**Kick-off: double-acting tie-rod air cylinder, 50 mm bore, 143 mm stroke**

Our customer builds handling stations for a large vehicle manufacturer and reviews its sources every year. It wants a cylinder that replaces any standard one without new brackets or drawings, and that its fitters can install without adjusting anything. Plan for 20,000 a year.

**Interfaces, to ISO 15552**
- 249 mm between mounting faces; end blocks at most 65 mm square.
- At each end, four M8 mounting threads on a 46.5 mm square, with at least 16 mm of screw depth, and a 40 d11 pilot. The rear pilot is 4 mm high. Standard flanges must pass over the front one.
- Rod end M16 x 1.5, 30 to 32 mm long, with 17 mm spanner flats. Its shoulder stands 37 mm ahead of the front face when retracted.
- One G1/4 port at each end, both on the same side.

**Performance**
- 6 bar normal supply, 12 bar maximum.
- At 6 bar it moves a load of 825 N outward and pulls with at least 850 N.
- Speed up to 1 m/s.
- The rod carries 10 kg at its tip, unguided, with the cylinder lying horizontally and fully extended.
- It stops 10 kg at 0.5 m/s, or 2.5 kg at 1 m/s, at either end of travel. There is no room for outside shock absorbers, and nobody will tune each station.
- The station's magnetic switches, mounted outside the cylinder, must detect the piston.

**Conditions**
- Filtered, unlubricated air; -10 to +70 °C; factory dust on the rod.
- Mass at most 2.1 kg, since some cylinders ride on moving axes.

**Design reasoning**

The standard fixes the outside, so my freedom lies inside a 65 mm square and 249 mm of length. I start with the forces. A 50 mm piston has 1,963 mm², which gives 1,178 N at 6 bar and 2,356 N at 12 bar. The 825 N load uses 70% of the push and leaves about 350 N for friction and acceleration.

The M16 end needs a shoulder behind it, so a 16 mm rod is out. A 25 mm rod would leave 1,473 mm² for the return, or 884 N before friction, which is too close to 850 N. A 20 mm rod, 19.95 as made, leaves 1,651 mm² and 990 N. I take ground 420 stainless bar, polished where it runs in the seal.

The harder case for the rod is 10 kg at the tip. Fully extended, the tip stands 207 mm ahead of the middle of the front bush, and the piston's guide is only 57 mm behind it. The bush carries 98 N x 264 / 57, about 450 N, and the piston's guide 355 N. The rod bends at 98 N x 207 mm / 780 mm³ = 26 MPa, which is nothing for this steel. The supports matter more. An acetal bush 23 mm long sees about 1.1 MPa over its bearing length. A split acetal band 5.6 mm wide on the piston sees 355 / (49.7 x 5.6) = 1.3 MPa. Both can be moulded. Whether assembly grease is enough isn't shown: with 10 kg still at 0.5 m/s where the cushion begins, bush and band each reach about 0.4 MPa m/s, some four times what acetal usually bears dry. If they wear too fast, a steel-backed bush and a band of filled PTFE must take their place.

**One square for tie rods and mounting screws**

The mounting threads sit on the 46.5 mm square, and that is also where the tie rods clear the barrel. Each corner must therefore hold a tie rod and accept a screw on the same axis. Tapping the caps and screwing the rods into both fails: with two right-hand threads, turning the rod drives it into one cap and out of the other. I use a long steel collar nut instead, tapped through and sunk flush in each cap's corner. The tie rod enters 11 mm from inside. The mounting screw has 17 mm from outside, the first 4.5 mm of which is the hexagon socket that tightens the nut. Because the nut is flush, a mounting screw clamps its flange against the nut and adds nothing to the load on the barrel.

The barrel is drawn 6063 tube, 1.5 mm thick. Hoop stress at 12 bar is 1.2 x 25 / 1.5 = 20 MPa. Its ends govern: the lead-ins for the seals leave a ring of only 127 mm². At 4 N m each M8 rod pulls about 2.5 kN, so the four clamp with 10 kN, or 79 MPa on that ring. Aluminium grows more than the 304 tie rods. From 20 to 70 °C the mismatch over 193 mm is about 0.058 mm. At 66 kN/mm for rods and barrel together that adds 3.8 kN, and the ring then bears 109 MPa, about half the tube's yield. At -10 °C some 7.7 kN remains, over three times what 12 bar pulls apart.

**Stopping without a screw to set**

The 10 kg load with about 0.8 kg of moving parts carries 1.35 J at 0.5 m/s; 2.5 kg at 1 m/s carries about 1.65 J. I estimate that polyurethane buffers of this size bear 1.0 J, so they can't do it alone. A needle screw in each cap is the common answer, but someone must set it for each load. I put the throttle on the moving part. An acetal boss on each side of the piston enters a lip seal in the cap for about the last 22 mm, and trapped air can leave only along six slots in the boss. They begin as wide, shallow channels, about 4 mm² in all where the boss reaches full diameter, and end as fine vees of about 1 mm². The throttle tightens as the piston comes home.

The cushion seal floats with 0.6 mm of lift. Trapped air presses it on its seat. On reversal incoming air lifts it and passes round it through flutes, so the full piston area is fed at once. The buffers take what energy is left and form the hard stops. Against 12 bar they bear about 5 MPa at either end.

Both bosses are the same part. The front one is trapped between piston and rod shoulder. At the rear, a sleeve nut repeats the rod's neck.

**Two caps, two kinds of die**

At 20,000 a year both caps deserve permanent dies. They share the same block: spigot, cushion cavity, port and corners. The rear cap's back is free, so I core pockets from it and leave a tube round the cavity, a skin and eight ribs. With even walls it suits pressure die casting in A380. The port sits 7 mm off centre, where it falls between two ribs, and the front cap has the same offset. As the caps face each other, the two ports lie on opposite sides of the centre line.

The front cap can't be hollowed the same way. Its nose fills the face out to 40 mm, and beside it the flanks leave about 5.5 mm. I keep that face plain and accept more than 12 mm of metal behind the port. Pressure die casting would leave pores there, beside an airtight thread. This cap is gravity die cast in A356, fed from the top, and heat treated to T6 because the barrel's rim presses on it with 109 MPa.

The piston is turned from 6061 bar in one chucking, so its grooves run true to its bore. Two U-cups face their own chambers. Under the guide band lies a bought magnet strip, 3 x 3 mm, with its outer face 3.25 mm from the outside of the barrel. Piston and barrel are aluminium and don't screen it. O-rings and the rod nut are also bought. Seals and buffers are moulded TPU.

Air reaches each cavity through a 10 mm passage. At 1 m/s it flows there at up to 1,963 / 78.5 = 25 m/s. Valve, throttles and switches are outside, so there is no wiring.

**Putting it together**

Bush, rod seal, cushion seal and O-ring go into the front cap. The piston gets its O-ring, magnet, band, U-cups and buffers, then is clamped on the rod between the bosses with 20 N m and thread locker. The rear cap takes its own cushion seal and O-ring and then the barrel, the piston slides in over the lead-in, and the front cap follows over the rod. The tie rods come through from the rear with one nut each, and the front nuts close the stack. An 8 mm key opens it again once the locker is broken.

**Check against the brief**

- Interfaces: met. Body 64 x 63.5 mm; 249 mm between faces; pilots 39.85 mm, the rear one 4 mm high and the front nose nowhere wider; rod thread 31 mm, flats 17 mm, shoulder 37 mm ahead; both G1/4 ports on top; screw depth 17 mm. Screws must be long enough to pass the socket.
- 12 bar: met for the barrel and the clamping; tightness of castings and seals to be tested.
- 825 N outward: met, with 1,178 N available before friction.
- 850 N pull: 990 N calculated, with 140 N left for friction; to be tested.
- 1 m/s: to be tested with the station's valve.
- 10 kg at the tip: met for strength. Play and bending let the tip droop about 1 mm, and wear of bush and band at speed is to be tested. Precise work needs an outside guide.
- Stopping: to be tested. I estimate a limit near 10 kg at 0.6 m/s or 3 kg at 1 m/s. 10 kg at full speed needs an outside absorber, for which there is no room. The customer must still confirm that a fixed throttle in the station holds that load to 0.5 m/s.
- Switch signal: to be tested.
- -10 to +70 °C: met for the clamped joint; seals and grease on dry air to be tested.
- Dust: the rod seal has a wiper lip; to be tested.
- Mass: met, under 1.9 kg by adding up the pieces.

design.py (build123d, millimetres) builds the pieces and their assembly, and ends with product, the parts list, where each made piece names the folder of its shop programs. Its other words: bodies: what moves as one, the first standing still; joins: how the copies of a body hold; joints: a tree, each at 0 in the pose drawn; flexible: thin and springy; stops: copies that meet at the end of a range; order: each copy with the way it comes from, and how far; show: about six seconds of the product at work; stands: false if it is held, hung or bolted down; mounted: what a wall, door or bench holds; yearly: how many are made in a year; spec: the ratings, loads, sizes and flows of such a product; drives: what moves each axis; tools: tool points with their payload.

FILE: design.py
"""Double-acting tie-rod air cylinder, 50 bore, 143 stroke, with self-adjusting cushions and a magnetic piston."""

from math import cos, pi, radians, sqrt, tan

from build123d import *


# Main sizes
BORE = 50
CUSHION_L = 22  # at each end
BODY_L = 249  # between the mounting faces
BASE_L = 106  # ISO 15552 L8: what the body measures beyond its stroke
STROKE = BODY_L - BASE_L
BARREL_D = 53
LEAD_ANGLE = 20  # of the seals' lead-ins on barrel, rod and bosses
BARREL_LEAD = 2  # its mouth is wider than the fitted O-rings and U-cups
BREAK = 0.3  # broken edges

# Cap block, the same at both ends
CAP_W = 64  # ISO 15552 E, 65 at most
CAP_L = 40
TOP_H = 31.5  # the flat top, above the axis
CAP_CORNER_R = 8
CAP_EDGE = 1.4  # what facing leaves of the cast edge's radius
SCOOP_W = 22  # at the flank's arc; its sides open at 45 degrees
SCOOP_R = 1.5
LOBE_R = 4
DRAFT = 1.5  # outside faces
TOP_DRAFT = 0.6  # of the two corners beside the top, which is milled square to the axis
CORE_DRAFT = 2.5  # cored holes and dimples
CAST_R = 1.5  # inside corners of cores
FRONT_STOCK, REAR_STOCK = 1.2, 0.5  # on all faces that are machined, the top with its port too
MARK_D, MARK_DEPTH = 4.5, 0.3  # ejector marks
MARK_X, MARK_Y = 12.5, 27
BOLT_SQUARE = 46.5  # ISO 15552 TG
TIE_HOLE_D = 10  # cored, at its mouth
RECESS_D = 13
RECESS_DEPTH = 28
RECESS_CHAMFER = 0.4
PORT_D, PORT_PITCH, PORT_DRILL = 13.16, 1.337, 11.8  # ISO 228 G1/4
PORT_DEPTH, PORT_DRILL_DEPTH = 12, 14.1  # ISO 1179-1
PORT_SINK_D = 14.2
PORT_FROM_FACE = 28
PORT_OFFSET = 7
PASSAGE_D, PASSAGE_END = 10, 7  # from the port into the cavity; its full diameter ends this far above the axis
PILOT_D = 39.85  # ISO 15552 B and BA, 40 d11; the whole nose keeps within it, so that a standard flange passes
PILOT_CHAMFER = 0.5
ROOT_R = 0.5  # at the foot of the pilots

# Barrel spigot and cushion cavity
SPIGOT_D, SPIGOT_L = BORE - 0.15, 5
WELL_D = 44.6  # inside the spigot: the piston's end enters it, and the buffer stops on its floor
BARREL_RING_D, BARREL_RING_CORD = 47, 1.5
RING_GROOVE_D, RING_GROOVE_W = 47.7, 2  # it begins where the barrel's lead-in ends
CAVITY_D = 28  # bored close round the cushion boss, so that the cushion seal's heel is backed
MOUTH_D, MOUTH_L = 32.6, 1.5
CUSHION_GROOVE_D, CUSHION_GROOVE_W = 36, 4.8

# Front cap. Its top, face and flanks are plain, so no core reaches the wall behind the port, which is too thick for a pressure die: gravity die cast
NOSE_L = 26
NOSE_D, NOSE_TAPER = 38.8, 1.5  # ahead of the step
NOSE_EDGE_R = 1
FRONT_PILOT_L = 15
ROD_SEAL_D = 32
ROD_SEAL_H, ROD_SEAL_PLAY = 10, 0.3  # the play lies between its lips and the bush
BARB_GROOVE_D, BARB_GROOVE_W, BARB_AT, BARB_CREST = ROD_SEAL_D + 2.4, 3.15, 2, 1.3
BUSH_SEAT_D, BUSH_L = 25, 23
BUSH_FLANGE_D, BUSH_FLANGE_H = ROD_SEAL_D - 0.4, 3.5

# Rear cap, pressure die cast: a tube round the cavity and a skin, joined by ribs
REAR_PILOT_L = 4  # ISO 15552 VA
REAR_BORE_END = 28  # from the barrel's seat; beyond it the cavity is as cast
REAR_WALL = 4.5  # closes the cavity
TUBE_D, SKIN_D, TOP_SKIN = 33.6, 46, 3  # round the pockets, at their mouths
RIBS, RIB_PITCH, RIB_T = 5, 45, 2.5  # radial, and three upright ones under the top; their ends carry the pilot's diameter
TOP_POCKETS_W, RECESS_WALL = 42, 2.5  # under the flat top, and round the nuts beside them
UPRIGHT_PITCH = 13.5  # the port lies between two of the upright ribs
POCKET_FLOOR = 6.8  # from the barrel's seat
POCKET_DRAFT, POCKET_R, POCKET_FLOOR_R = 1.5, 2.1, 0.8
DIMPLES, DIMPLE_L, DIMPLE_W, DIMPLE_DEPTH, DIMPLE_CIRCLE_D = 8, 8, 2.4, 2.5, 41  # core out the roots of the ribs
PORT_WALL = 2.5  # between the thread and the pocket behind it

# Tie rods and collar nuts
TIE_D, TIE_PITCH, TIE_DRILL = 8, 1.25, 6.8  # ISO 15552 RT, M8
TIE_THREAD_L, TIE_CHAMFER = 12, 0.8  # so short that neither nut can take more than its share
MOUNT_DEPTH = 17  # free for the mounting screws; ISO 15552 BG is 16 at least
COLLAR_D = 12.4
COLLAR_L = RECESS_DEPTH  # flush, so that a mounting screw clamps its flange on the nut and spares the barrel
COLLAR_EDGE = 0.2
THREAD_LEAD = 0.4  # at the mouths of the nuts
SOCKET_AF = 8.1  # for an 8 mm hexagon key
SOCKET_DEPTH = 4.5
SOCKET_SINK_D, SOCKET_SINK_DEPTH = 9.6, 0.8  # the funnel at its mouth

# Piston rod
ROD_D = 19.95
ROD_OUT = 37  # ISO 15552 WH
END_D, END_PITCH, END_L = 16, 1.5, 31  # ISO 15552 KK, M16 x 1.5, and A, 30 to 32
END_CHAMFER = 1.2
END_RUN_OUT = 2.3
FLATS_AF, FLATS_L = 17, 7  # ISO 15552 SW; they run out at 45 degrees, 2 clear of the wiper
ROD_LEAD = 2
ROD_NUT_AF, ROD_NUT_H, ROD_NUT_SINK = 24, 8, 0.6  # ISO 4035
ROD_NUT_AT = 14  # from the rod's tip
NECK_D, NECK_L = 17, 2.15  # takes the cushion boss's lip
STUB_D, STUB_PITCH, STUB_DRILL = 10, 1.25, 8.8  # M10 x 1.25, which passes through the piston's O-ring without touching it
STUB_SEAT_D, STUB_SEAT_L = 11.97, 14  # a cone leads the O-ring onto it
STUB_THREAD_L, STUB_OUT, STUB_CHAMFER = 16.5, 15, 1
CENTRE_D = 4  # 60 degree centre hole

# Piston
PISTON_D, PISTON_BORE = 49, 12
HUB_D, HUB_H = 26, 1.5
RIM_D, RIM_T = 43.4, 1.2  # at each end; it keeps the U-cup in and carries the buffer
CUP_GROOVE_D, CUP_GROOVE_W, PISTON_LAND = 40, 3.7, 0.9  # the land lies between U-cup and guide band
CUP_H, CUP_WEB, CUP_LIP_T, CUP_LIP_ROOT = 3.4, 1.3, 0.7, 1
BAND_T, BAND_W, BAND_GAP = 1.35, 5.6, 1.5
BAND_GROOVE_D, BAND_GROOVE_W = 47, BAND_W + 0.2
MAGNET_W, MAGNET_T, MAGNET_GAP = 3, 3, 1  # a stock strip, wound into its groove
MAGNET_GROOVE_D, MAGNET_GROOVE_W = 40.5, 3.15
STUB_RING_CORD = 1.5
STUB_GROOVE_D, STUB_GROOVE_W, STUB_GROOVE_AT = 14.4, 2, 6  # its middle, from the front hub's face
BUFFER_D, BUFFER_PAD_D, BUFFER_H = 43, 33.4, 3
BUFFER_BORE = HUB_D - 0.7  # stretched over the hub
BUFFER_WEB = 0.7  # caught under the boss's flange
BUFFER_LIP_D, BUFFER_LIP_H, BUFFER_LIP_T = 27.4, 2.1, 0.6  # leans out at 45 degrees; that flange bends it down by 0.45, so it loads the boss only lightly
NOTCHES, NOTCH_W, NOTCH_DEPTH = 4, 3, 1.2
PISTON_NUT_D, PISTON_NUT_AF, PISTON_NUT_HEX_L = 19.9, 17, 7
PISTON_NUT_THREAD_L, PISTON_NUT_HOLLOW_D = 18, 13

# Cushion bosses
BOSS_D, BOSS_BORE, BOSS_L = 26, 20.25, CUSHION_L + 6
BOSS_LEAD = 2
BOSS_LIP_D, BOSS_LIP_H = 17.3, 2
BOSS_FLANGE_D, BOSS_FLANGE_H = 30, 1.3
SLOTS, SLOT_W, SLOT_DEPTH, SLOT_L = 6, 1.5, 0.6, 12  # at 6 bar they bring 10 kg at 0.6 m/s under the 1 J that the buffers bear
VEE_DEPTH, VEE_END_DEPTH = 0.6, 0.4

# Cushion seals
CUSHION_SEAL_D = CUSHION_GROOVE_D - 0.4  # floats, and centres itself on the boss
CUSHION_SEAL_H = CUSHION_GROOVE_W - 0.6  # the rest is its lift
CUSHION_SEAL_WEB, CROWN_T = 2, 1.5
CUSHION_LIP_SET = 0.5  # by which its lip is drawn into the boss
FLUTES, FLUTE_W, FLUTE_DEPTH, CROWN_NOTCH_DEPTH = 6, 7, 0.7, 1.4

# Plastics
MOULD_DRAFT, MOULD_R = 0.6, 0.5
BUSH_BORE, BUSH_D = 20.2, BUSH_SEAT_D + 0.1  # pressing it into the nose closes its bore by 0.1
BUSH_STOCK, BUSH_LEAD = 0.2, 0.5
GATE_FLAT = 1  # on the bush's flange, so that the gate's vestige stays clear of the seal's seat
GREASE_GROOVES, GREASE_GROOVE_W, GREASE_GROOVE_DEPTH = 3, 2, 0.8
GREASE_POCKET = 1.5
LIP_SET = 0.4  # by which a running lip is drawn into the rod or the barrel
SEAT_SET = 0.5  # the same for a lip that stands still
LIP_T, LIP_BEVEL = 0.9, 0.3  # at its tip
CUP_ROOT_W, CUP_ROOT_R = 1.2, 0.3  # between the lips
ROD_SEAL_WEB = 6  # from the face to the root of the pressure lips
HEEL_GAP = 0.5  # between a seal's heel and the face that runs past it
WIPER_OUT = 0.5
WIPER_GROOVE_D, WIPER_GROOVE_DEPTH = 24, 1.5  # at the seal's face

# Worked out
AXIS_H = CAP_W / 2
BARREL_L = BODY_L - 2 * CAP_L
TIE_L = BODY_L - 2 * MOUNT_DEPTH
NOSE_Z = CAP_L + NOSE_L
NOSE_TIP_D = NOSE_D - 2 * (NOSE_L - FRONT_PILOT_L) * tan(radians(NOSE_TAPER))
BUSH_AT = ROD_SEAL_H + ROD_SEAL_PLAY
FRONT_FLOOR = NOSE_Z - BUSH_AT - BUSH_L
REAR_FLOOR = CAP_L + REAR_PILOT_L - REAR_WALL
SEAL_SEAT_DEPTH = BUSH_AT + BUSH_FLANGE_H
PORT_Z = CAP_L - PORT_FROM_FACE
PORT = Location((PORT_OFFSET, TOP_H, PORT_Z), (-90, 0, 0))
CUP_GROOVE_Z = BAND_GROOVE_W / 2 + PISTON_LAND
PISTON_BODY_L = 2 * (CUP_GROOVE_Z + CUP_GROOVE_W + RIM_T)
PISTON_L = PISTON_BODY_L + 2 * HUB_H
PISTON_X = (BODY_L + STROKE) / 2
STOP_Z = BUFFER_H - (BARREL_L - STROKE - PISTON_BODY_L) / 2  # the well's floor, from the barrel's seat
SEAT_Z = STOP_Z + MOUTH_L + CUSHION_GROOVE_W  # where the cushion seal's heel bears
SHOULDER_Z = PISTON_X - PISTON_L / 2 + ROD_OUT
TIP_Z = SHOULDER_Z + END_L
STUB_L = PISTON_L + STUB_OUT
STUB_CONE_L = (STUB_SEAT_D - STUB_D) / 2 / tan(radians(LEAD_ANGLE))
FLATS_DEPTH = (ROD_D - FLATS_AF) / 2
PISTON_NUT_L = BOSS_L + PISTON_NUT_HEX_L
CORNERS = [(x * BOLT_SQUARE / 2, y * BOLT_SQUARE / 2) for x, y in ((1, 1), (-1, 1), (-1, -1), (1, -1))]

UP = (Align.CENTER, Align.CENTER, Align.MIN)
DOWN = (Align.CENTER, Align.CENTER, Align.MAX)


def rise(length, angle):
    """What a face that leans by this angle gains over this length."""
    return length * tan(radians(angle))


def half_section(*points, rounded=(), radius=0):
    """A closed outline of (radius, z), to be revolved about Z, with some of its corners rounded."""
    with BuildSketch(Plane.XZ) as sketch:
        Polygon(*points, align=None)
        for corner in rounded:
            fillet(sketch.vertices().sort_by_distance((*corner, 0))[0], radius)
    return sketch.sketch


def ring_section(d1, d2, z, width):
    """The section of a groove or ring between two diameters, from z upward."""
    return half_section((d1 / 2, z), (d2 / 2, z), (d2 / 2, z + width), (d1 / 2, z + width))


def core_section(d, z, depth, draft):
    """The section of a drafted core with a rounded tip: d across at z; depth is signed."""
    tip = (d / 2 - rise(abs(depth), draft), z + depth)
    return half_section((0, z), (d / 2, z), tip, (0, z + depth), rounded=[tip], radius=CAST_R)


def rims(part, d):
    """The circular edges of this diameter."""
    return part.edges().filter_by(GeomType.CIRCLE).filter_by(lambda edge: abs(2 * edge.radius - d) < 1e-4)


def cap_outline(z):
    """The cap's section: a rounded square, scooped on three sides down to the barrel. It leans in from the barrel's side."""
    lean, crown = rise(z, DRAFT), rise(CAP_L - z, TOP_DRAFT)
    apex = (sqrt(BARREL_D**2 - SCOOP_W**2) - SCOOP_W) / 2 - lean * sqrt(2)
    with BuildSketch() as scoop:
        Polygon((apex, 0), (CAP_W, apex - CAP_W), (CAP_W, CAP_W - apex), align=None)
        Circle(BARREL_D / 2 - lean, mode=Mode.SUBTRACT)
    with BuildSketch(Plane.XY.offset(z)) as outline:
        with Locations((0, TOP_H + crown)):
            Rectangle(CAP_W - 2 * lean, CAP_W / 2 - lean + TOP_H + crown, align=(Align.CENTER, Align.MAX))
        with PolarLocations(0, 3, start_angle=180, angular_range=270):
            add(scoop.sketch, mode=Mode.SUBTRACT)
        outward = [Vector(v) for v in outline.vertices().sort_by_distance((0, 0, 0))]
        for corners, radius in ((outward[:6], SCOOP_R + lean), (outward[6:12], LOBE_R - lean), (outward[12:], CAP_CORNER_R - lean)):
            fillet([outline.vertices().sort_by_distance(corner)[0] for corner in corners], radius)
    return outline.sketch


def cap_block(pilot_l, floor, stock):
    """What both castings share. The barrel seats on z = 0, the mounting face is at CAP_L, the cavity ends at floor, and the port looks along +Y."""
    with BuildPart() as block:
        loft([cap_outline(-stock), cap_outline(CAP_L + stock)], ruled=True)
        fillet(block.edges().group_by(Axis.Z)[-1], CAP_EDGE + stock)
        # Barrel spigot
        with BuildSketch(Plane.XY.offset(-stock)):
            Circle(SPIGOT_D / 2 + stock + rise(SPIGOT_L, DRAFT))
        extrude(amount=-SPIGOT_L, taper=DRAFT)
        # Nose or pilot
        foot = PILOT_D + 2 * stock + 2 * rise(pilot_l, DRAFT)
        with BuildSketch(Plane.XY.offset(CAP_L + stock)):
            Circle(foot / 2)
        extrude(amount=pilot_l, taper=DRAFT)
        fillet(rims(block, foot), CAST_R)
        # One stepped core for the well, the cushion seal's mouth and the cavity
        for d, start, end in ((WELL_D, -SPIGOT_L, STOP_Z), (MOUTH_D, STOP_Z, SEAT_Z), (CAVITY_D, SEAT_Z, floor + stock)):
            revolve(core_section(d - 2 * stock, start - stock, end - start, DRAFT), Axis.Z, mode=Mode.SUBTRACT)
        # Cored holes for the tie rods and their nuts
        with BuildSketch(Plane.XY.offset(-stock)):
            with Locations(CORNERS):
                Circle(TIE_HOLE_D / 2)
        extrude(amount=CAP_L - RECESS_DEPTH + 2 * stock, taper=CORE_DRAFT, mode=Mode.SUBTRACT)
        with BuildSketch(Plane.XY.offset(CAP_L + stock)):
            with Locations(CORNERS):
                Circle(RECESS_D / 2 - stock)
        extrude(amount=-RECESS_DEPTH, taper=DRAFT, mode=Mode.SUBTRACT)
        # Ejector marks
        with BuildSketch(Plane.XY.offset(-stock)):
            with Locations((MARK_X, MARK_Y), (-MARK_X, MARK_Y)):
                Circle(MARK_D / 2)
        extrude(amount=stock + MARK_DEPTH, taper=CORE_DRAFT, mode=Mode.SUBTRACT)
    return block.part


def front_casting():
    with BuildPart() as casting:
        add(cap_block(NOSE_L, FRONT_FLOOR - FRONT_STOCK, FRONT_STOCK))
        # Cores for the seal's seat and the bush's seat
        revolve(core_section(ROD_SEAL_D - 2 * FRONT_STOCK, NOSE_Z + FRONT_STOCK, -SEAL_SEAT_DEPTH, CORE_DRAFT), Axis.Z, mode=Mode.SUBTRACT)
        with BuildSketch(Plane.XY.offset(NOSE_Z - SEAL_SEAT_DEPTH + FRONT_STOCK)):
            Circle(BUSH_SEAT_D / 2 - FRONT_STOCK)
        extrude(amount=-BUSH_L, taper=DRAFT, mode=Mode.SUBTRACT)
    return casting.part


def rear_casting():
    top = CAP_L + REAR_PILOT_L + REAR_STOCK
    # Pockets between tube, skin and ribs
    with BuildSketch(Plane.XY.offset(top)) as pockets:
        Circle(SKIN_D / 2)
        with Locations((0, TOP_H - TOP_SKIN)):
            Rectangle(TOP_POCKETS_W, CAP_W / 2, align=(Align.CENTER, Align.MAX))
        with Locations((BOLT_SQUARE / 2, CAP_W / 2), (-BOLT_SQUARE / 2, CAP_W / 2)):
            SlotCenterToCenter(CAP_W - BOLT_SQUARE, RECESS_D + 2 * RECESS_WALL, rotation=90, mode=Mode.SUBTRACT)
        Circle(TUBE_D / 2, mode=Mode.SUBTRACT)
        with PolarLocations(CAP_W / 2, RIBS, start_angle=180, angular_range=RIBS * RIB_PITCH):
            Rectangle(CAP_W, RIB_T, mode=Mode.SUBTRACT)
        with Locations((0, CAP_W / 2)):
            with GridLocations(UPRIGHT_PITCH, 0, 3, 1):
                Rectangle(RIB_T, CAP_W, mode=Mode.SUBTRACT)
        fillet(pockets.vertices(), POCKET_R)
    behind_port, *others = pockets.sketch.faces().sort_by_distance((PORT_OFFSET, TOP_H, top))
    with BuildPart() as casting:
        add(cap_block(REAR_PILOT_L, REAR_FLOOR, REAR_STOCK))
        for mouths, floor in (([behind_port], PORT_Z + PORT_D / 2 + PORT_WALL), (others, POCKET_FLOOR)):
            extrude(mouths, amount=top - floor, dir=(0, 0, -1), taper=POCKET_DRAFT, mode=Mode.SUBTRACT)
            fillet(casting.edges().filter_by_position(Axis.Z, floor - 1e-3, floor + 1e-3), POCKET_FLOOR_R)
        # Dimples in the well's floor
        with BuildSketch(Plane.XY.offset(STOP_Z - DIMPLE_DEPTH)):
            with PolarLocations(DIMPLE_CIRCLE_D / 2, DIMPLES):
                SlotOverall(DIMPLE_L, DIMPLE_W, rotation=90)
        extrude(amount=2 * DIMPLE_DEPTH, taper=CORE_DRAFT, mode=Mode.SUBTRACT)
        fillet(casting.edges().filter_by_position(Axis.Z, STOP_Z + DIMPLE_DEPTH - 1e-3, STOP_Z + DIMPLE_DEPTH + 1e-3), POCKET_FLOOR_R)
    return casting.part


def turned_face(*pilot):
    """What the lathe takes off the outer end: round the pilot, whose outline is given from its end to its step, and over the mounting face."""
    top, foot = pilot[0][1], (PILOT_D / 2, CAP_L)
    return half_section((0, top + FRONT_STOCK), (0, top), *pilot, foot, (CAP_W, CAP_L), (CAP_W, top + FRONT_STOCK), rounded=[foot], radius=ROOT_R)


def machined_cap(casting, bore_end):
    """The cuts that both caps share."""
    face, groove = -SPIGOT_L, STOP_Z + MOUTH_L
    with BuildPart() as cap:
        add(casting)
        # Barrel seat, spigot and its face
        revolve(half_section((CAP_W, 0), (SPIGOT_D / 2, 0), (SPIGOT_D / 2, face + BREAK), (SPIGOT_D / 2 - BREAK, face),
                             (0, face), (0, face - FRONT_STOCK), (CAP_W, face - FRONT_STOCK)), Axis.Z, mode=Mode.SUBTRACT)
        revolve(ring_section(RING_GROOVE_D, BORE, -BARREL_LEAD - RING_GROOVE_W, RING_GROOVE_W), Axis.Z, mode=Mode.SUBTRACT)
        # Well, mouth, groove for the cushion seal, and cavity
        revolve(half_section((0, face), (WELL_D / 2 + BREAK, face), (WELL_D / 2, face + BREAK), (WELL_D / 2, STOP_Z),
                             (MOUTH_D / 2 + BREAK, STOP_Z), (MOUTH_D / 2, STOP_Z + BREAK), (MOUTH_D / 2, groove),
                             (CUSHION_GROOVE_D / 2, groove), (CUSHION_GROOVE_D / 2, SEAT_Z),
                             (CAVITY_D / 2 + BREAK, SEAT_Z), (CAVITY_D / 2, SEAT_Z + BREAK), (CAVITY_D / 2, bore_end), (0, bore_end)), Axis.Z, mode=Mode.SUBTRACT)
        # Recesses for the collar nuts
        with Locations(Plane.XY.offset(CAP_L)):
            with Locations(CORNERS):
                CounterSinkHole(RECESS_D / 2, RECESS_D / 2 + RECESS_CHAMFER, RECESS_DEPTH, 90)
        # The top, milled square to the axis
        with Locations((0, TOP_H, CAP_L / 2)):
            Box(CAP_W, CAP_W, 2 * CAP_L, align=(Align.CENTER, Align.MIN, Align.CENTER), mode=Mode.SUBTRACT)
        # G1/4 port, drilled on into the cavity
        with Locations(PORT):
            CounterSinkHole(PORT_D / 2, PORT_SINK_D / 2, PORT_DEPTH, 90)
            Hole(PORT_DRILL / 2, PORT_DRILL_DEPTH)
            Hole(PASSAGE_D / 2, TOP_H - PASSAGE_END)
    return cap.part


def make_front_cap():
    step, floor = CAP_L + FRONT_PILOT_L, NOSE_Z - SEAL_SEAT_DEPTH
    with BuildPart() as cap:
        add(machined_cap(front_casting(), FRONT_FLOOR))
        # Stepped nose and mounting face
        revolve(turned_face((NOSE_TIP_D / 2, NOSE_Z), (NOSE_D / 2, step), (PILOT_D / 2, step - PILOT_CHAMFER)), Axis.Z, mode=Mode.SUBTRACT)
        fillet(rims(cap, NOSE_TIP_D), NOSE_EDGE_R)
        # Seats for the rod seal and the bush, each with its lead-in
        revolve(half_section((0, NOSE_Z), (ROD_SEAL_D / 2 + BREAK, NOSE_Z), (ROD_SEAL_D / 2, NOSE_Z - BREAK), (ROD_SEAL_D / 2, floor), (BUSH_SEAT_D / 2 + BREAK, floor),
                             (BUSH_SEAT_D / 2, floor - BREAK), (BUSH_SEAT_D / 2, FRONT_FLOOR), (0, FRONT_FLOOR)), Axis.Z, mode=Mode.SUBTRACT)
        revolve(ring_section(0, BARB_GROOVE_D, NOSE_Z - BARB_AT - BARB_GROOVE_W, BARB_GROOVE_W), Axis.Z, mode=Mode.SUBTRACT)
    return cap.part


def make_rear_cap():
    top = CAP_L + REAR_PILOT_L
    with BuildPart() as cap:
        add(machined_cap(rear_casting(), REAR_BORE_END))
        # Pilot and mounting face
        revolve(turned_face((PILOT_D / 2 - PILOT_CHAMFER, top), (PILOT_D / 2, top - PILOT_CHAMFER)), Axis.Z, mode=Mode.SUBTRACT)
    return cap.part


def make_barrel():
    with BuildPart() as barrel:
        Cylinder(BARREL_D / 2, BARREL_L, align=UP)
        mouth = BORE / 2 + rise(BARREL_LEAD, LEAD_ANGLE)
        revolve(half_section((0, 0), (mouth, 0), (BORE / 2, BARREL_LEAD), (BORE / 2, BARREL_L - BARREL_LEAD), (mouth, BARREL_L), (0, BARREL_L)), Axis.Z, mode=Mode.SUBTRACT)
    return barrel.part


def make_tie_rod():
    with BuildPart() as rod:
        Cylinder(TIE_D / 2, TIE_L, align=UP)
        chamfer(rims(rod, TIE_D), TIE_CHAMFER)
    return rod.part


def make_collar_nut():
    """Tapped M8 through to its socket: the tie rod enters at z = 0, a mounting screw through the socket."""
    with BuildPart() as nut:
        Cylinder(COLLAR_D / 2, COLLAR_L, align=UP)
        chamfer(rims(nut, COLLAR_D), COLLAR_EDGE)
        Hole(TIE_D / 2)
        chamfer(rims(nut, TIE_D).sort_by(Axis.Z)[0], THREAD_LEAD)
        with BuildSketch(Plane.XY.offset(COLLAR_L)):
            RegularPolygon(SOCKET_AF / 2, 6, major_radius=False)
        extrude(amount=-SOCKET_DEPTH, mode=Mode.SUBTRACT)
        with Locations((0, 0, COLLAR_L)):
            Cone(TIE_D / 2, SOCKET_SINK_D / 2, SOCKET_SINK_DEPTH, align=DOWN, mode=Mode.SUBTRACT)
    return nut.part


def make_piston_rod():
    """The piston bears on z = 0, and the tip points along +Z."""
    with BuildPart() as rod:
        revolve(half_section((0, -STUB_L), (STUB_D / 2 - STUB_CHAMFER, -STUB_L), (STUB_D / 2, STUB_CHAMFER - STUB_L), (STUB_D / 2, -STUB_SEAT_L - STUB_CONE_L),
                             (STUB_SEAT_D / 2, -STUB_SEAT_L), (STUB_SEAT_D / 2, 0), (NECK_D / 2 - BREAK, 0), (NECK_D / 2, BREAK), (NECK_D / 2, NECK_L),
                             (ROD_D / 2 - BREAK, NECK_L), (ROD_D / 2, NECK_L + BREAK), (ROD_D / 2, SHOULDER_Z - ROD_LEAD), (ROD_D / 2 - rise(ROD_LEAD, LEAD_ANGLE), SHOULDER_Z),
                             (END_D / 2, SHOULDER_Z), (END_D / 2, TIP_Z - END_CHAMFER), (END_D / 2 - END_CHAMFER, TIP_Z), (0, TIP_Z)), Axis.Z)
        # Centre hole
        with Locations((0, 0, -STUB_L)):
            Cone(CENTRE_D / 2, 0, rise(CENTRE_D / 2, 60), align=UP, mode=Mode.SUBTRACT)
        # Spanner flats, each with a ramp
        with BuildSketch(Plane.XZ):
            Polygon((FLATS_AF / 2, SHOULDER_Z), (FLATS_AF / 2, SHOULDER_Z - FLATS_L), (FLATS_AF / 2 + 2 * FLATS_DEPTH, SHOULDER_Z - FLATS_L - 2 * FLATS_DEPTH),
                    (FLATS_AF / 2 + 2 * FLATS_DEPTH, SHOULDER_Z), align=None)
            mirror(about=Plane.YZ)
        extrude(amount=ROD_D / 2, both=True, mode=Mode.SUBTRACT)
    return rod.part


def make_rod_nut():
    corner = ROD_NUT_AF / 2 / cos(pi / 6)
    drop = rise(corner - ROD_NUT_AF / 2, 30)
    with BuildPart() as nut:
        with BuildSketch():
            RegularPolygon(corner, 6)
        extrude(amount=ROD_NUT_H)
        revolve(half_section((END_D / 2, 0), (ROD_NUT_AF / 2, 0), (corner, drop), (corner, ROD_NUT_H - drop), (ROD_NUT_AF / 2, ROD_NUT_H), (END_D / 2, ROD_NUT_H)), Axis.Z, mode=Mode.INTERSECT)
        chamfer(rims(nut, END_D), ROD_NUT_SINK)
    return nut.part


def make_piston():
    """Its middle lies on z = 0, and +Z is the rod's side."""
    with BuildPart() as piston:
        Cylinder(PISTON_D / 2, 2 * CUP_GROOVE_Z)
        Cylinder(RIM_D / 2, PISTON_BODY_L)
        Cylinder(HUB_D / 2, PISTON_L)
        Hole(PISTON_BORE / 2)
        for d in (RIM_D, HUB_D, PISTON_BORE):
            edges = rims(piston, d).sort_by(Axis.Z)
            chamfer([edges[0], edges[-1]], BREAK)
        # Grooves for the U-cups, the guide band, the magnet and the O-ring
        for z in (CUP_GROOVE_Z, -CUP_GROOVE_Z - CUP_GROOVE_W):
            revolve(ring_section(CUP_GROOVE_D, BORE, z, CUP_GROOVE_W), Axis.Z, mode=Mode.SUBTRACT)
        revolve(ring_section(BAND_GROOVE_D, BORE, -BAND_GROOVE_W / 2, BAND_GROOVE_W), Axis.Z, mode=Mode.SUBTRACT)
        revolve(ring_section(MAGNET_GROOVE_D, BORE, -MAGNET_GROOVE_W / 2, MAGNET_GROOVE_W), Axis.Z, mode=Mode.SUBTRACT)
        revolve(ring_section(0, STUB_GROOVE_D, PISTON_L / 2 - STUB_GROOVE_AT - STUB_GROOVE_W / 2, STUB_GROOVE_W), Axis.Z, mode=Mode.SUBTRACT)
    return piston.part


def make_piston_nut():
    """A sleeve nut that repeats the rod's neck, so that both cushion bosses are one piece."""
    with BuildPart() as nut:
        revolve(half_section((0, 0), (NECK_D / 2 - BREAK, 0), (NECK_D / 2, BREAK), (NECK_D / 2, NECK_L), (PISTON_NUT_D / 2 - BREAK, NECK_L),
                             (PISTON_NUT_D / 2, NECK_L + BREAK), (PISTON_NUT_D / 2, BOSS_L), (0, BOSS_L)), Axis.Z)
        with BuildSketch(Plane.XY.offset(BOSS_L)):
            RegularPolygon(PISTON_NUT_AF / 2, 6, major_radius=False)
        extrude(amount=PISTON_NUT_HEX_L)
        Hole(STUB_D / 2)
        chamfer(rims(nut, STUB_D).sort_by(Axis.Z)[0], THREAD_LEAD)
        with Locations((0, 0, PISTON_NUT_THREAD_L)):
            Cylinder(PISTON_NUT_HOLLOW_D / 2, PISTON_NUT_L, align=UP, mode=Mode.SUBTRACT)
    return nut.part


def make_cushion_boss():
    """Its flange faces the piston at z = 0. Its slots give the trapped air less room the deeper it enters the seal."""
    root = BOSS_D / 2 + rise(BOSS_L - BOSS_FLANGE_H, MOULD_DRAFT)
    mouth = BOSS_BORE / 2 + rise(BOSS_L, MOULD_DRAFT)
    corners = [(root, BOSS_FLANGE_H), (BOSS_BORE / 2, BOSS_LIP_H)]
    with BuildPart() as boss:
        revolve(half_section((BOSS_LIP_D / 2, 0), (BOSS_FLANGE_D / 2, 0), (BOSS_FLANGE_D / 2, BOSS_FLANGE_H), corners[0],
                             (BOSS_D / 2, BOSS_L - BOSS_LEAD), (BOSS_D / 2 - rise(BOSS_LEAD, LEAD_ANGLE), BOSS_L), (mouth, BOSS_L),
                             corners[1], (BOSS_LIP_D / 2, BOSS_LIP_H), rounded=corners, radius=MOULD_R), Axis.Z)
        chamfer(rims(boss, 2 * mouth), BREAK)
        with BuildPart(mode=Mode.PRIVATE) as slot:
            # Wide and shallow at the leading end, running out
            with BuildSketch(Plane.XY.offset(BOSS_L)):
                with Locations((BOSS_D / 2 - SLOT_DEPTH, 0)):
                    Rectangle(SLOT_W, SLOT_W, align=(Align.MIN, Align.CENTER))
            with BuildSketch(Plane.XY.offset(BOSS_L - SLOT_L)):
                with Locations((root, 0)):
                    Rectangle(SLOT_W, SLOT_W - 2 * rise(SLOT_L, 2 * MOULD_DRAFT), align=(Align.MIN, Align.CENTER))
            loft(ruled=True)
            # A fine vee along its floor, and on to the flange
            for z, tip in ((BOSS_L, BOSS_D / 2 - VEE_DEPTH), (BOSS_FLANGE_H, root - VEE_END_DEPTH)):
                with BuildSketch(Plane.XY.offset(z)):
                    Polygon((tip, 0), (tip + SLOT_W / 2, -SLOT_W / 2), (tip + SLOT_W / 2, SLOT_W / 2), align=None)
            loft(ruled=True)
        with PolarLocations(0, SLOTS):
            add(slot.part, mode=Mode.SUBTRACT)
    return boss.part


def make_buffer():
    """Its web is caught under the boss's flange, where a lip seals the cushion; notches in the pad let the air reach the whole piston."""
    lean, bore, crest, tip = rise(BUFFER_H, CORE_DRAFT), BUFFER_BORE / 2, BUFFER_LIP_D / 2, BUFFER_LIP_T / sqrt(2)
    root = (crest + 2 * tip - (BUFFER_LIP_H - BUFFER_WEB), BUFFER_WEB)
    with BuildPart() as buffer:
        revolve(half_section((bore, 0), (BUFFER_D / 2, 0), (BUFFER_D / 2 - lean, BUFFER_H), (BUFFER_PAD_D / 2, BUFFER_H), (BUFFER_PAD_D / 2 - lean, BUFFER_WEB),  # pad
                             root, (crest + tip, BUFFER_LIP_H - tip), (crest, BUFFER_LIP_H), (bore, BUFFER_LIP_H - (crest - bore)),  # lip
                             rounded=[root], radius=CUP_ROOT_R), Axis.Z)
        with Locations((0, 0, BUFFER_H)):
            with PolarLocations(BUFFER_D / 2, NOTCHES):
                Box(BUFFER_D - BOSS_FLANGE_D, NOTCH_W, NOTCH_DEPTH, align=DOWN, mode=Mode.SUBTRACT)
    return buffer.part


def make_piston_seal():
    """A U-cup with its heel on z = 0 and its lips up."""
    seat, bore, top = CUP_GROOVE_D / 2, BORE / 2, CUP_H
    heel, tip = bore - HEEL_GAP, top - LIP_BEVEL
    root = [(heel - CUP_LIP_ROOT, CUP_WEB), (seat + CUP_LIP_ROOT, CUP_WEB)]
    with BuildPart() as seal:
        revolve(half_section((seat, 0), (heel, 0), (heel, CUP_WEB),
                             (bore + LIP_SET, tip - LIP_SET), (bore, tip), (bore - CUP_LIP_T, tip),  # running lip
                             *root, (seat - SEAT_SET + LIP_T, top), (seat - SEAT_SET, top), (seat, CUP_WEB),  # standing lip
                             rounded=root, radius=CUP_ROOT_R), Axis.Z)
    return seal.part


def make_cushion_seal():
    """A check valve that floats in its groove: trapped air seats its heel, z = 0, on the cap; incoming air lifts it and passes round it."""
    rim, boss, top = CUSHION_SEAL_D / 2, BOSS_D / 2, CUSHION_SEAL_H
    heel, crown = boss + HEEL_GAP, rim - CROWN_T
    middle = (heel + rim) / 2
    root = [(middle + CUP_ROOT_W / 2, CUSHION_SEAL_WEB), (middle - CUP_ROOT_W / 2, CUSHION_SEAL_WEB)]
    with BuildPart() as seal:
        revolve(half_section((heel, 0), (rim, 0), (rim, top), (crown, top), *root,  # heel and crown
                             (boss + LIP_T, top - LIP_BEVEL), (boss, top - LIP_BEVEL), (boss - CUSHION_LIP_SET, top - LIP_T), (heel, CUSHION_SEAL_WEB),  # lip
                             rounded=root, radius=CUP_ROOT_R), Axis.Z)
        # The way round it: flutes up the rim, and notches through the crown
        with PolarLocations(rim, FLUTES, start_angle=180 / FLUTES):
            Box(2 * FLUTE_DEPTH, FLUTE_W, top, align=UP, mode=Mode.SUBTRACT)
            with Locations((0, 0, top)):
                Box(2 * (rim - middle), FLUTE_W, CROWN_NOTCH_DEPTH, align=DOWN, mode=Mode.SUBTRACT)
    return seal.part


def make_rod_seal():
    """Its face lies on z = 0, flush with the nose; the wiper lip stands out below, the pressure lips point up."""
    rod, seat, barb, groove = ROD_D / 2, ROD_SEAL_D / 2, BARB_GROOVE_D / 2, WIPER_GROOVE_D / 2
    heel, top = rod + HEEL_GAP, ROD_SEAL_H
    middle = (heel + seat) / 2
    root = [(middle + CUP_ROOT_W / 2, ROD_SEAL_WEB), (middle - CUP_ROOT_W / 2, ROD_SEAL_WEB)]
    with BuildPart() as seal:
        revolve(half_section((seat, 0), (seat, BARB_AT), (barb, BARB_AT), (barb, BARB_AT + BARB_CREST), (seat, BARB_AT + BARB_GROOVE_W),  # barb
                             (seat, ROD_SEAL_WEB), (seat + SEAT_SET, top - LIP_T), (seat, top), (seat - LIP_T, top), *root,  # standing lip
                             (rod + LIP_T, top - LIP_BEVEL), (rod, top - LIP_BEVEL), (rod - LIP_SET, top - LIP_T), (heel, ROD_SEAL_WEB),  # pressure lip
                             (heel, WIPER_GROOVE_DEPTH), (rod - LIP_SET, -WIPER_OUT), (rod - LIP_SET + LIP_T, -WIPER_OUT),  # wiper lip
                             (heel + LIP_T, WIPER_GROOVE_DEPTH), (groove, WIPER_GROOVE_DEPTH), (groove, 0),
                             rounded=root, radius=CUP_ROOT_R), Axis.Z)
    return seal.part


def bush_moulding():
    """Its flange, at z = 0, is shut in behind the rod seal. The grooves hold grease and pass the pressure to the seal."""
    lean, bore = rise(BUSH_L, MOULD_DRAFT), BUSH_BORE / 2 - BUSH_STOCK
    foot = (BUSH_D / 2 + BUSH_STOCK + lean, BUSH_FLANGE_H)
    with BuildPart() as bush:
        revolve(half_section((bore + GREASE_POCKET, 0), (BUSH_FLANGE_D / 2, 0), (BUSH_FLANGE_D / 2 - rise(BUSH_FLANGE_H, MOULD_DRAFT), BUSH_FLANGE_H),
                             foot, (BUSH_D / 2 + BUSH_STOCK, BUSH_L), (bore - lean, BUSH_L), (bore, GREASE_POCKET), rounded=[foot], radius=MOULD_R), Axis.Z)
        with BuildSketch():
            with PolarLocations(BUSH_BORE / 2 - GREASE_GROOVE_DEPTH, GREASE_GROOVES):
                SlotOverall(4 * GREASE_GROOVE_DEPTH, GREASE_GROOVE_W)
        extrude(amount=BUSH_L, taper=MOULD_DRAFT, mode=Mode.SUBTRACT)
        # Flat for the gate
        with BuildSketch():
            with Locations((BUSH_FLANGE_D / 2, 0)):
                Rectangle(2 * GATE_FLAT, BUSH_FLANGE_D)
        extrude(amount=BUSH_FLANGE_H, taper=-MOULD_DRAFT, mode=Mode.SUBTRACT)
    return bush.part


def make_rod_bush():
    with BuildPart() as bush:
        add(bush_moulding())
        # Bore and seat, turned true to each other, each with a lead-in
        revolve(half_section((0, 0), (BUSH_BORE / 2, 0), (BUSH_BORE / 2, BUSH_L - BUSH_LEAD), (BUSH_BORE / 2 + BUSH_LEAD, BUSH_L), (0, BUSH_L)), Axis.Z, mode=Mode.SUBTRACT)
        revolve(half_section((BUSH_D / 2, BUSH_FLANGE_H), (BUSH_FLANGE_D / 2, BUSH_FLANGE_H), (BUSH_FLANGE_D / 2, BUSH_L), (BUSH_D / 2 - BUSH_LEAD, BUSH_L),
                             (BUSH_D / 2, BUSH_L - BUSH_LEAD)), Axis.Z, mode=Mode.SUBTRACT)
    return bush.part


def make_guide_band():
    """Split, so that it springs over the piston."""
    inside, outside, lean = BAND_GROOVE_D / 2, BAND_GROOVE_D / 2 + BAND_T, rise(BAND_W / 2, MOULD_DRAFT)
    with BuildPart() as band:
        revolve(half_section((inside, 0), (inside + lean, -BAND_W / 2), (outside - lean, -BAND_W / 2), (outside, 0), (outside - lean, BAND_W / 2), (inside + lean, BAND_W / 2)), Axis.Z)
        with BuildSketch():
            with Locations((inside, 0)):
                Rectangle(BAND_W, BAND_GAP)
        extrude(amount=BAND_W, both=True, taper=-MOULD_DRAFT, mode=Mode.SUBTRACT)
    return band.part


def make_ring_magnet():
    with BuildPart() as magnet:
        Cylinder(MAGNET_GROOVE_D / 2 + MAGNET_T, MAGNET_W)
        Hole(MAGNET_GROOVE_D / 2)
        Box(BORE, MAGNET_GAP, MAGNET_W, align=(Align.MAX, Align.CENTER, Align.CENTER), mode=Mode.SUBTRACT)
    return magnet.part


def make_barrel_o_ring():
    with BuildPart() as ring:
        Torus((BARREL_RING_D + BARREL_RING_CORD) / 2, BARREL_RING_CORD / 2)
    return ring.part


def make_piston_o_ring():
    with BuildPart() as ring:
        Torus((PISTON_BORE + STUB_RING_CORD) / 2, STUB_RING_CORD / 2)
    return ring.part


def forward(x):
    """A place on the axis whose Z points toward the rod's tip, with Y up."""
    return Location(Plane((x, 0, AXIS_H), x_dir=(0, -1, 0), z_dir=(-1, 0, 0)))


def backward(x):
    """A place on the axis whose Z points toward the rear, with Y up."""
    return Location(Plane((x, 0, AXIS_H), x_dir=(0, 1, 0), z_dir=(1, 0, 0)))

if __name__ == "__main__":
    ends = [forward(CAP_L), backward(BODY_L - CAP_L)]
    sides = [forward(PISTON_X), backward(PISTON_X)]
    tie_rod, collar_nut, barrel_o_ring, cushion_seal = make_tie_rod(), make_collar_nut(), make_barrel_o_ring(), make_cushion_seal()
    piston_seal, buffer, cushion_boss = make_piston_seal(), make_buffer(), make_cushion_boss()
    assembly = Compound(children=[
        ends[0] * make_front_cap(),  # Front cap-1
        ends[1] * make_rear_cap(),  # Rear cap-1
        backward(CAP_L) * make_barrel(),  # Barrel-1
        *[backward(MOUNT_DEPTH) * Pos(x, y) * tie_rod for x, y in CORNERS],  # Tie rod
        *[end * Pos(x, y, CAP_L - RECESS_DEPTH) * collar_nut for end in ends for x, y in CORNERS],  # Collar nut
        *[end * Pos(0, 0, -BARREL_LEAD - RING_GROOVE_W / 2) * barrel_o_ring for end in ends],  # Barrel O-ring
        *[end * Pos(0, 0, SEAT_Z) * Rot(180, 0, 0) * cushion_seal for end in ends],  # Cushion seal
        backward(-NOSE_L) * make_rod_seal(),  # Rod seal-1
        backward(BUSH_AT - NOSE_L) * make_rod_bush(),  # Rod bush-1
        sides[0] * Pos(0, 0, PISTON_L / 2) * make_piston_rod(),  # Piston rod-1
        backward(ROD_NUT_AT - ROD_OUT - END_L) * make_rod_nut(),  # Rod nut-1
        sides[0] * make_piston(),  # Piston-1
        sides[0] * Pos(0, 0, PISTON_L / 2 - STUB_GROOVE_AT) * make_piston_o_ring(),  # Piston O-ring-1
        sides[0] * Rot(0, 0, 90) * make_ring_magnet(),  # Ring magnet-1
        sides[0] * Rot(0, 0, 90) * make_guide_band(),  # Guide band-1
        *[side * Pos(0, 0, CUP_GROOVE_Z) * piston_seal for side in sides],  # Piston seal
        *[side * Pos(0, 0, PISTON_BODY_L / 2) * buffer for side in sides],  # Buffer
        *[side * Pos(0, 0, PISTON_L / 2 + NECK_L - BOSS_LIP_H) * cushion_boss for side in sides],  # Cushion boss
        sides[1] * Pos(0, 0, PISTON_L / 2) * make_piston_nut(),  # Piston nut-1
    ])


def thread(male, d, pitch, z0, z1):
    return {"male": male, "d": d, "pitch": pitch, "from": [0, 0, z0], "to": [0, 0, z1]}


FRONT, REAR = [-1, 0, 0], [1, 0, 0]
SLIDE = "rod.slide"
TIP = [-ROD_OUT - END_L, 0, AXIS_H]
PORT_THREAD = {"male": False, "d": PORT_D, "pitch": PORT_PITCH, "from": list(PORT.position), "to": list((PORT * Pos(0, 0, -PORT_DEPTH)).position)}
FRONT_PORT = [PORT_FROM_FACE, -PORT_OFFSET, AXIS_H + TOP_H - PORT_DEPTH / 4]
REAR_PORT = [BODY_L - PORT_FROM_FACE, PORT_OFFSET, AXIS_H + TOP_H - PORT_DEPTH / 4]
BAR, MOST_BAR = 6, 12
PUSH = round(BAR / 10 * pi / 4 * BORE**2)  # 1178 N, before the seals' friction

product = {
    "name": f"Tie-rod pneumatic cylinder, {BORE} bore x {STROKE} stroke",
    "yearly": 20000,
    "pieces": {
        "Front cap": {"folder": "front_cap", "material": "aluminium A356", "finish": "#cfd0d2 paint", "threads": [PORT_THREAD]},  # heat treated to T6
        "Rear cap": {"folder": "rear_cap", "material": "aluminium A380", "finish": "#cfd0d2 paint", "threads": [PORT_THREAD]},
        "Barrel": {"folder": "barrel", "material": "aluminium 6063-T6", "finish": "anodised aluminium"},
        "Tie rod": {"folder": "tie_rod", "material": "stainless steel 304", "finish": "stainless steel",
                    "threads": [thread(True, TIE_D, TIE_PITCH, 0, TIE_THREAD_L), thread(True, TIE_D, TIE_PITCH, TIE_L, TIE_L - TIE_THREAD_L)]},
        "Collar nut": {"folder": "collar_nut", "material": "cold-heading steel C10C", "finish": "zinc steel", "threads": [thread(False, TIE_D, TIE_PITCH, 0, COLLAR_L - SOCKET_DEPTH)]},
        "Piston rod": {"folder": "piston_rod", "material": "stainless steel 420", "finish": "polished stainless steel",
                       "threads": [thread(True, END_D, END_PITCH, TIP_Z, SHOULDER_Z + END_RUN_OUT), thread(True, STUB_D, STUB_PITCH, -STUB_L, STUB_THREAD_L - STUB_L)]},
        "Piston": {"folder": "piston", "material": "aluminium 6061-T6", "finish": "aluminium"},
        "Piston nut": {"folder": "piston_nut", "material": "cold-heading steel C10C", "finish": "zinc steel", "threads": [thread(False, STUB_D, STUB_PITCH, 0, PISTON_NUT_THREAD_L)]},
        "Rod bush": {"folder": "rod_bush", "material": "acetal (POM)", "finish": "white plastic"},
        "Guide band": {"folder": "guide_band", "material": "acetal (POM)", "finish": "white plastic", "flexible": True},
        "Cushion boss": {"folder": "cushion_boss", "material": "acetal (POM)", "finish": "white plastic"},
        "Rod seal": {"folder": "rod_seal", "material": "TPU", "finish": "#737477 plastic"},
        "Piston seal": {"folder": "piston_seal", "material": "TPU", "finish": "#303134 plastic"},
        "Cushion seal": {"folder": "cushion_seal", "material": "TPU", "finish": "#58595c plastic"},
        "Buffer": {"folder": "buffer", "material": "TPU", "finish": "#303134 plastic"},
        "Ring magnet": {"bought": f"flexible magnet strip {MAGNET_W} x {MAGNET_T}, ferrite in nitrile rubber, magnetised across its width, cut to length",
                        "material": "rubber NBR", "finish": "#3b3430 rubber", "grams": 4.5},
        "Barrel O-ring": {"bought": f"ORING {BARREL_RING_D}x{BARREL_RING_CORD}", "material": "rubber NBR"},
        "Piston O-ring": {"bought": f"ORING {PISTON_BORE}x{STUB_RING_CORD}", "material": "rubber NBR"},
        "Rod nut": {"bought": "ISO4035 M16x1.5", "finish": "zinc steel"},  # comes run on by hand; it is jammed against the user's rod eye or clevis
    },
    "bodies": {
        "housing": ["Barrel-1", "Front cap-1", "Rear cap-1"],
        "rod": ["Piston rod-1", "Rod nut-1", "Piston-1", "Piston O-ring-1", "Ring magnet-1", "Guide band-1", "Piston seal-1", "Piston seal-2",
                "Buffer-1", "Buffer-2", "Cushion boss-1", "Cushion boss-2", "Piston nut-1"],
    },
    # The glue is anaerobic thread locker. The piston nut is tightened to 20 N m, the collar nuts to 4 N m, which the barrel's narrow ends bear at 80 C.
    "joins": [["Rod bush-1", "Front cap-1", "press"], ["Rod seal-1", "Front cap-1", "snap"], ["Piston nut-1", "Piston rod-1", "glue"],
              *[[f"Collar nut-{k + 4}", f"Tie rod-{k}", "glue"] for k in (1, 2, 3, 4)],
              *[[f"Collar nut-{k}", f"Tie rod-{tie}", "glue"] for k, tie in enumerate((2, 1, 4, 3), 1)]],
    # The round rod spins freely; the air drives only its slide.
    "joints": [{"name": "Rod", "type": "turn-slide", "on": "housing", "moves": "rod", "at": [0, 0, AXIS_H], "axis": FRONT, "range": [0, STROKE]}],
    "stops": [{"joint": SLIDE, "at": 0, "between": ["Buffer-2", "Rear cap-1"]}, {"joint": SLIDE, "at": STROKE, "between": ["Buffer-1", "Front cap-1"]}],
    # Supply: filtered air at 0.4 to 12 bar from an outside 5/2 valve; the rear port extends the rod, the front port draws it in. There are no electrics.
    # Rated and peak are the push at 6 and 12 bar; the pull is 990 N and 1980 N
    "drives": [{"joint": SLIDE, "by": ["Barrel-1", "Piston-1"], "rated": PUSH, "peak": PUSH * MOST_BAR / BAR, "speed": 1000, "brake": False}],
    # What the rod carries unguided; the load that it pushes along its axis stands under "work".
    "tools": [{"on": "Piston rod-1", "at": TIP, "payload_kg": 10}],
    "order": [
        {"group": "front", "steps": [
            {"put": ["Front cap-1"]},
            {"put": ["Rod bush-1"], "from": FRONT, "travel": 40},
            {"put": ["Rod seal-1"], "from": FRONT, "travel": 15},
            {"put": ["Cushion seal-1"], "from": REAR, "travel": 12},
            {"put": ["Barrel O-ring-1"], "from": REAR, "travel": 12}]},
        {"group": "piston", "steps": [
            {"put": ["Piston-1"]},
            {"put": ["Piston O-ring-1"], "from": FRONT, "travel": 12},
            {"put": ["Ring magnet-1"], "from": FRONT, "travel": 30},
            {"put": ["Guide band-1"], "from": FRONT, "travel": 30},
            {"put": ["Piston seal-1"], "from": FRONT, "travel": 15},
            {"put": ["Piston seal-2"], "from": REAR, "travel": 15},
            {"put": ["Buffer-1"], "from": FRONT, "travel": 10},
            {"put": ["Buffer-2"], "from": REAR, "travel": 10}]},
        {"group": "rod", "steps": [
            {"put": ["Piston rod-1"]},
            {"put": ["Cushion boss-1"], "from": REAR, "travel": 70},
            {"put": ["@piston"], "from": REAR, "travel": 45},
            {"put": ["Cushion boss-2"], "from": REAR, "travel": 20},
            {"put": ["Piston nut-1"], "from": REAR, "travel": 35}]},
        *[{"group": f"tie {k}", "steps": [{"put": [f"Tie rod-{k}"]}, {"put": [f"Collar nut-{k + 4}"], "from": REAR, "travel": 15}]} for k in (1, 2, 3, 4)],
        {"put": ["Rear cap-1"]},
        {"put": ["Cushion seal-2"], "from": FRONT, "travel": 12},
        {"put": ["Barrel O-ring-2"], "from": FRONT, "travel": 12},
        {"put": ["Barrel-1"], "from": FRONT, "travel": 20},
        {"put": ["@rod"], "from": FRONT, "travel": 210},
        {"put": ["@front"], "from": FRONT, "travel": 125},
        *[{"put": [f"@tie {k}"], "from": REAR, "travel": 240} for k in (1, 2, 3, 4)],
        {"put": [f"Collar nut-{k}" for k in (1, 2, 3, 4)], "from": FRONT, "travel": 30},
        {"put": ["Rod nut-1"], "from": FRONT, "travel": 25},
    ],
    "show": [{"move": {SLIDE: STROKE - CUSHION_L}, "seconds": 0.8, "steady": True}, {"move": {SLIDE: STROKE}, "seconds": 0.7},
             {"move": {SLIDE: CUSHION_L}, "seconds": 0.8, "steady": True}, {"move": {SLIDE: 0}, "seconds": 0.7}] * 2,
    "stands": False,
    "mounted": [f"Collar nut-{k}" for k in (1, 2, 3, 4)],  # a flange is screwed to the front face; the rear face takes one alike
    "spec": {
        "grams": 1710,
        "size": [END_L + ROD_OUT + BODY_L + REAR_PILOT_L, CAP_W, AXIS_H + TOP_H],
        "mates": [["Front cap-1", "G1/4"], ["Rear cap-1", "G1/4"], ["Piston rod-1", "M16x1.5"], ["Collar nut-1", "M8"],
                  ["Front cap-1", f"holes {BOLT_SQUARE}"], ["Rear cap-1", f"holes {BOLT_SQUARE}"]],
        "work": [{"drive": SLIDE, "by": "fluid", "out": SLIDE, "travel": STROKE, "newtons": round(0.7 * PUSH), "rated": PUSH}],
        "loads": [{"in": "Barrel-1", "bar": MOST_BAR}, {"joint": SLIDE, "newtons": PUSH * MOST_BAR / BAR}],
        "flows": [{"of": "air", "bar": BAR, "in": FRONT_PORT, "out": [CAP_L + CUSHION_L, 0, AXIS_H + BORE / 3], "open": {SLIDE: STROKE / 2}, "bore": 6},
                  {"of": "air", "bar": BAR, "in": REAR_PORT, "out": [BODY_L - CAP_L - CUSHION_L, 0, AXIS_H + BORE / 3], "open": {SLIDE: STROKE / 2}, "bore": 6}],
    },
}
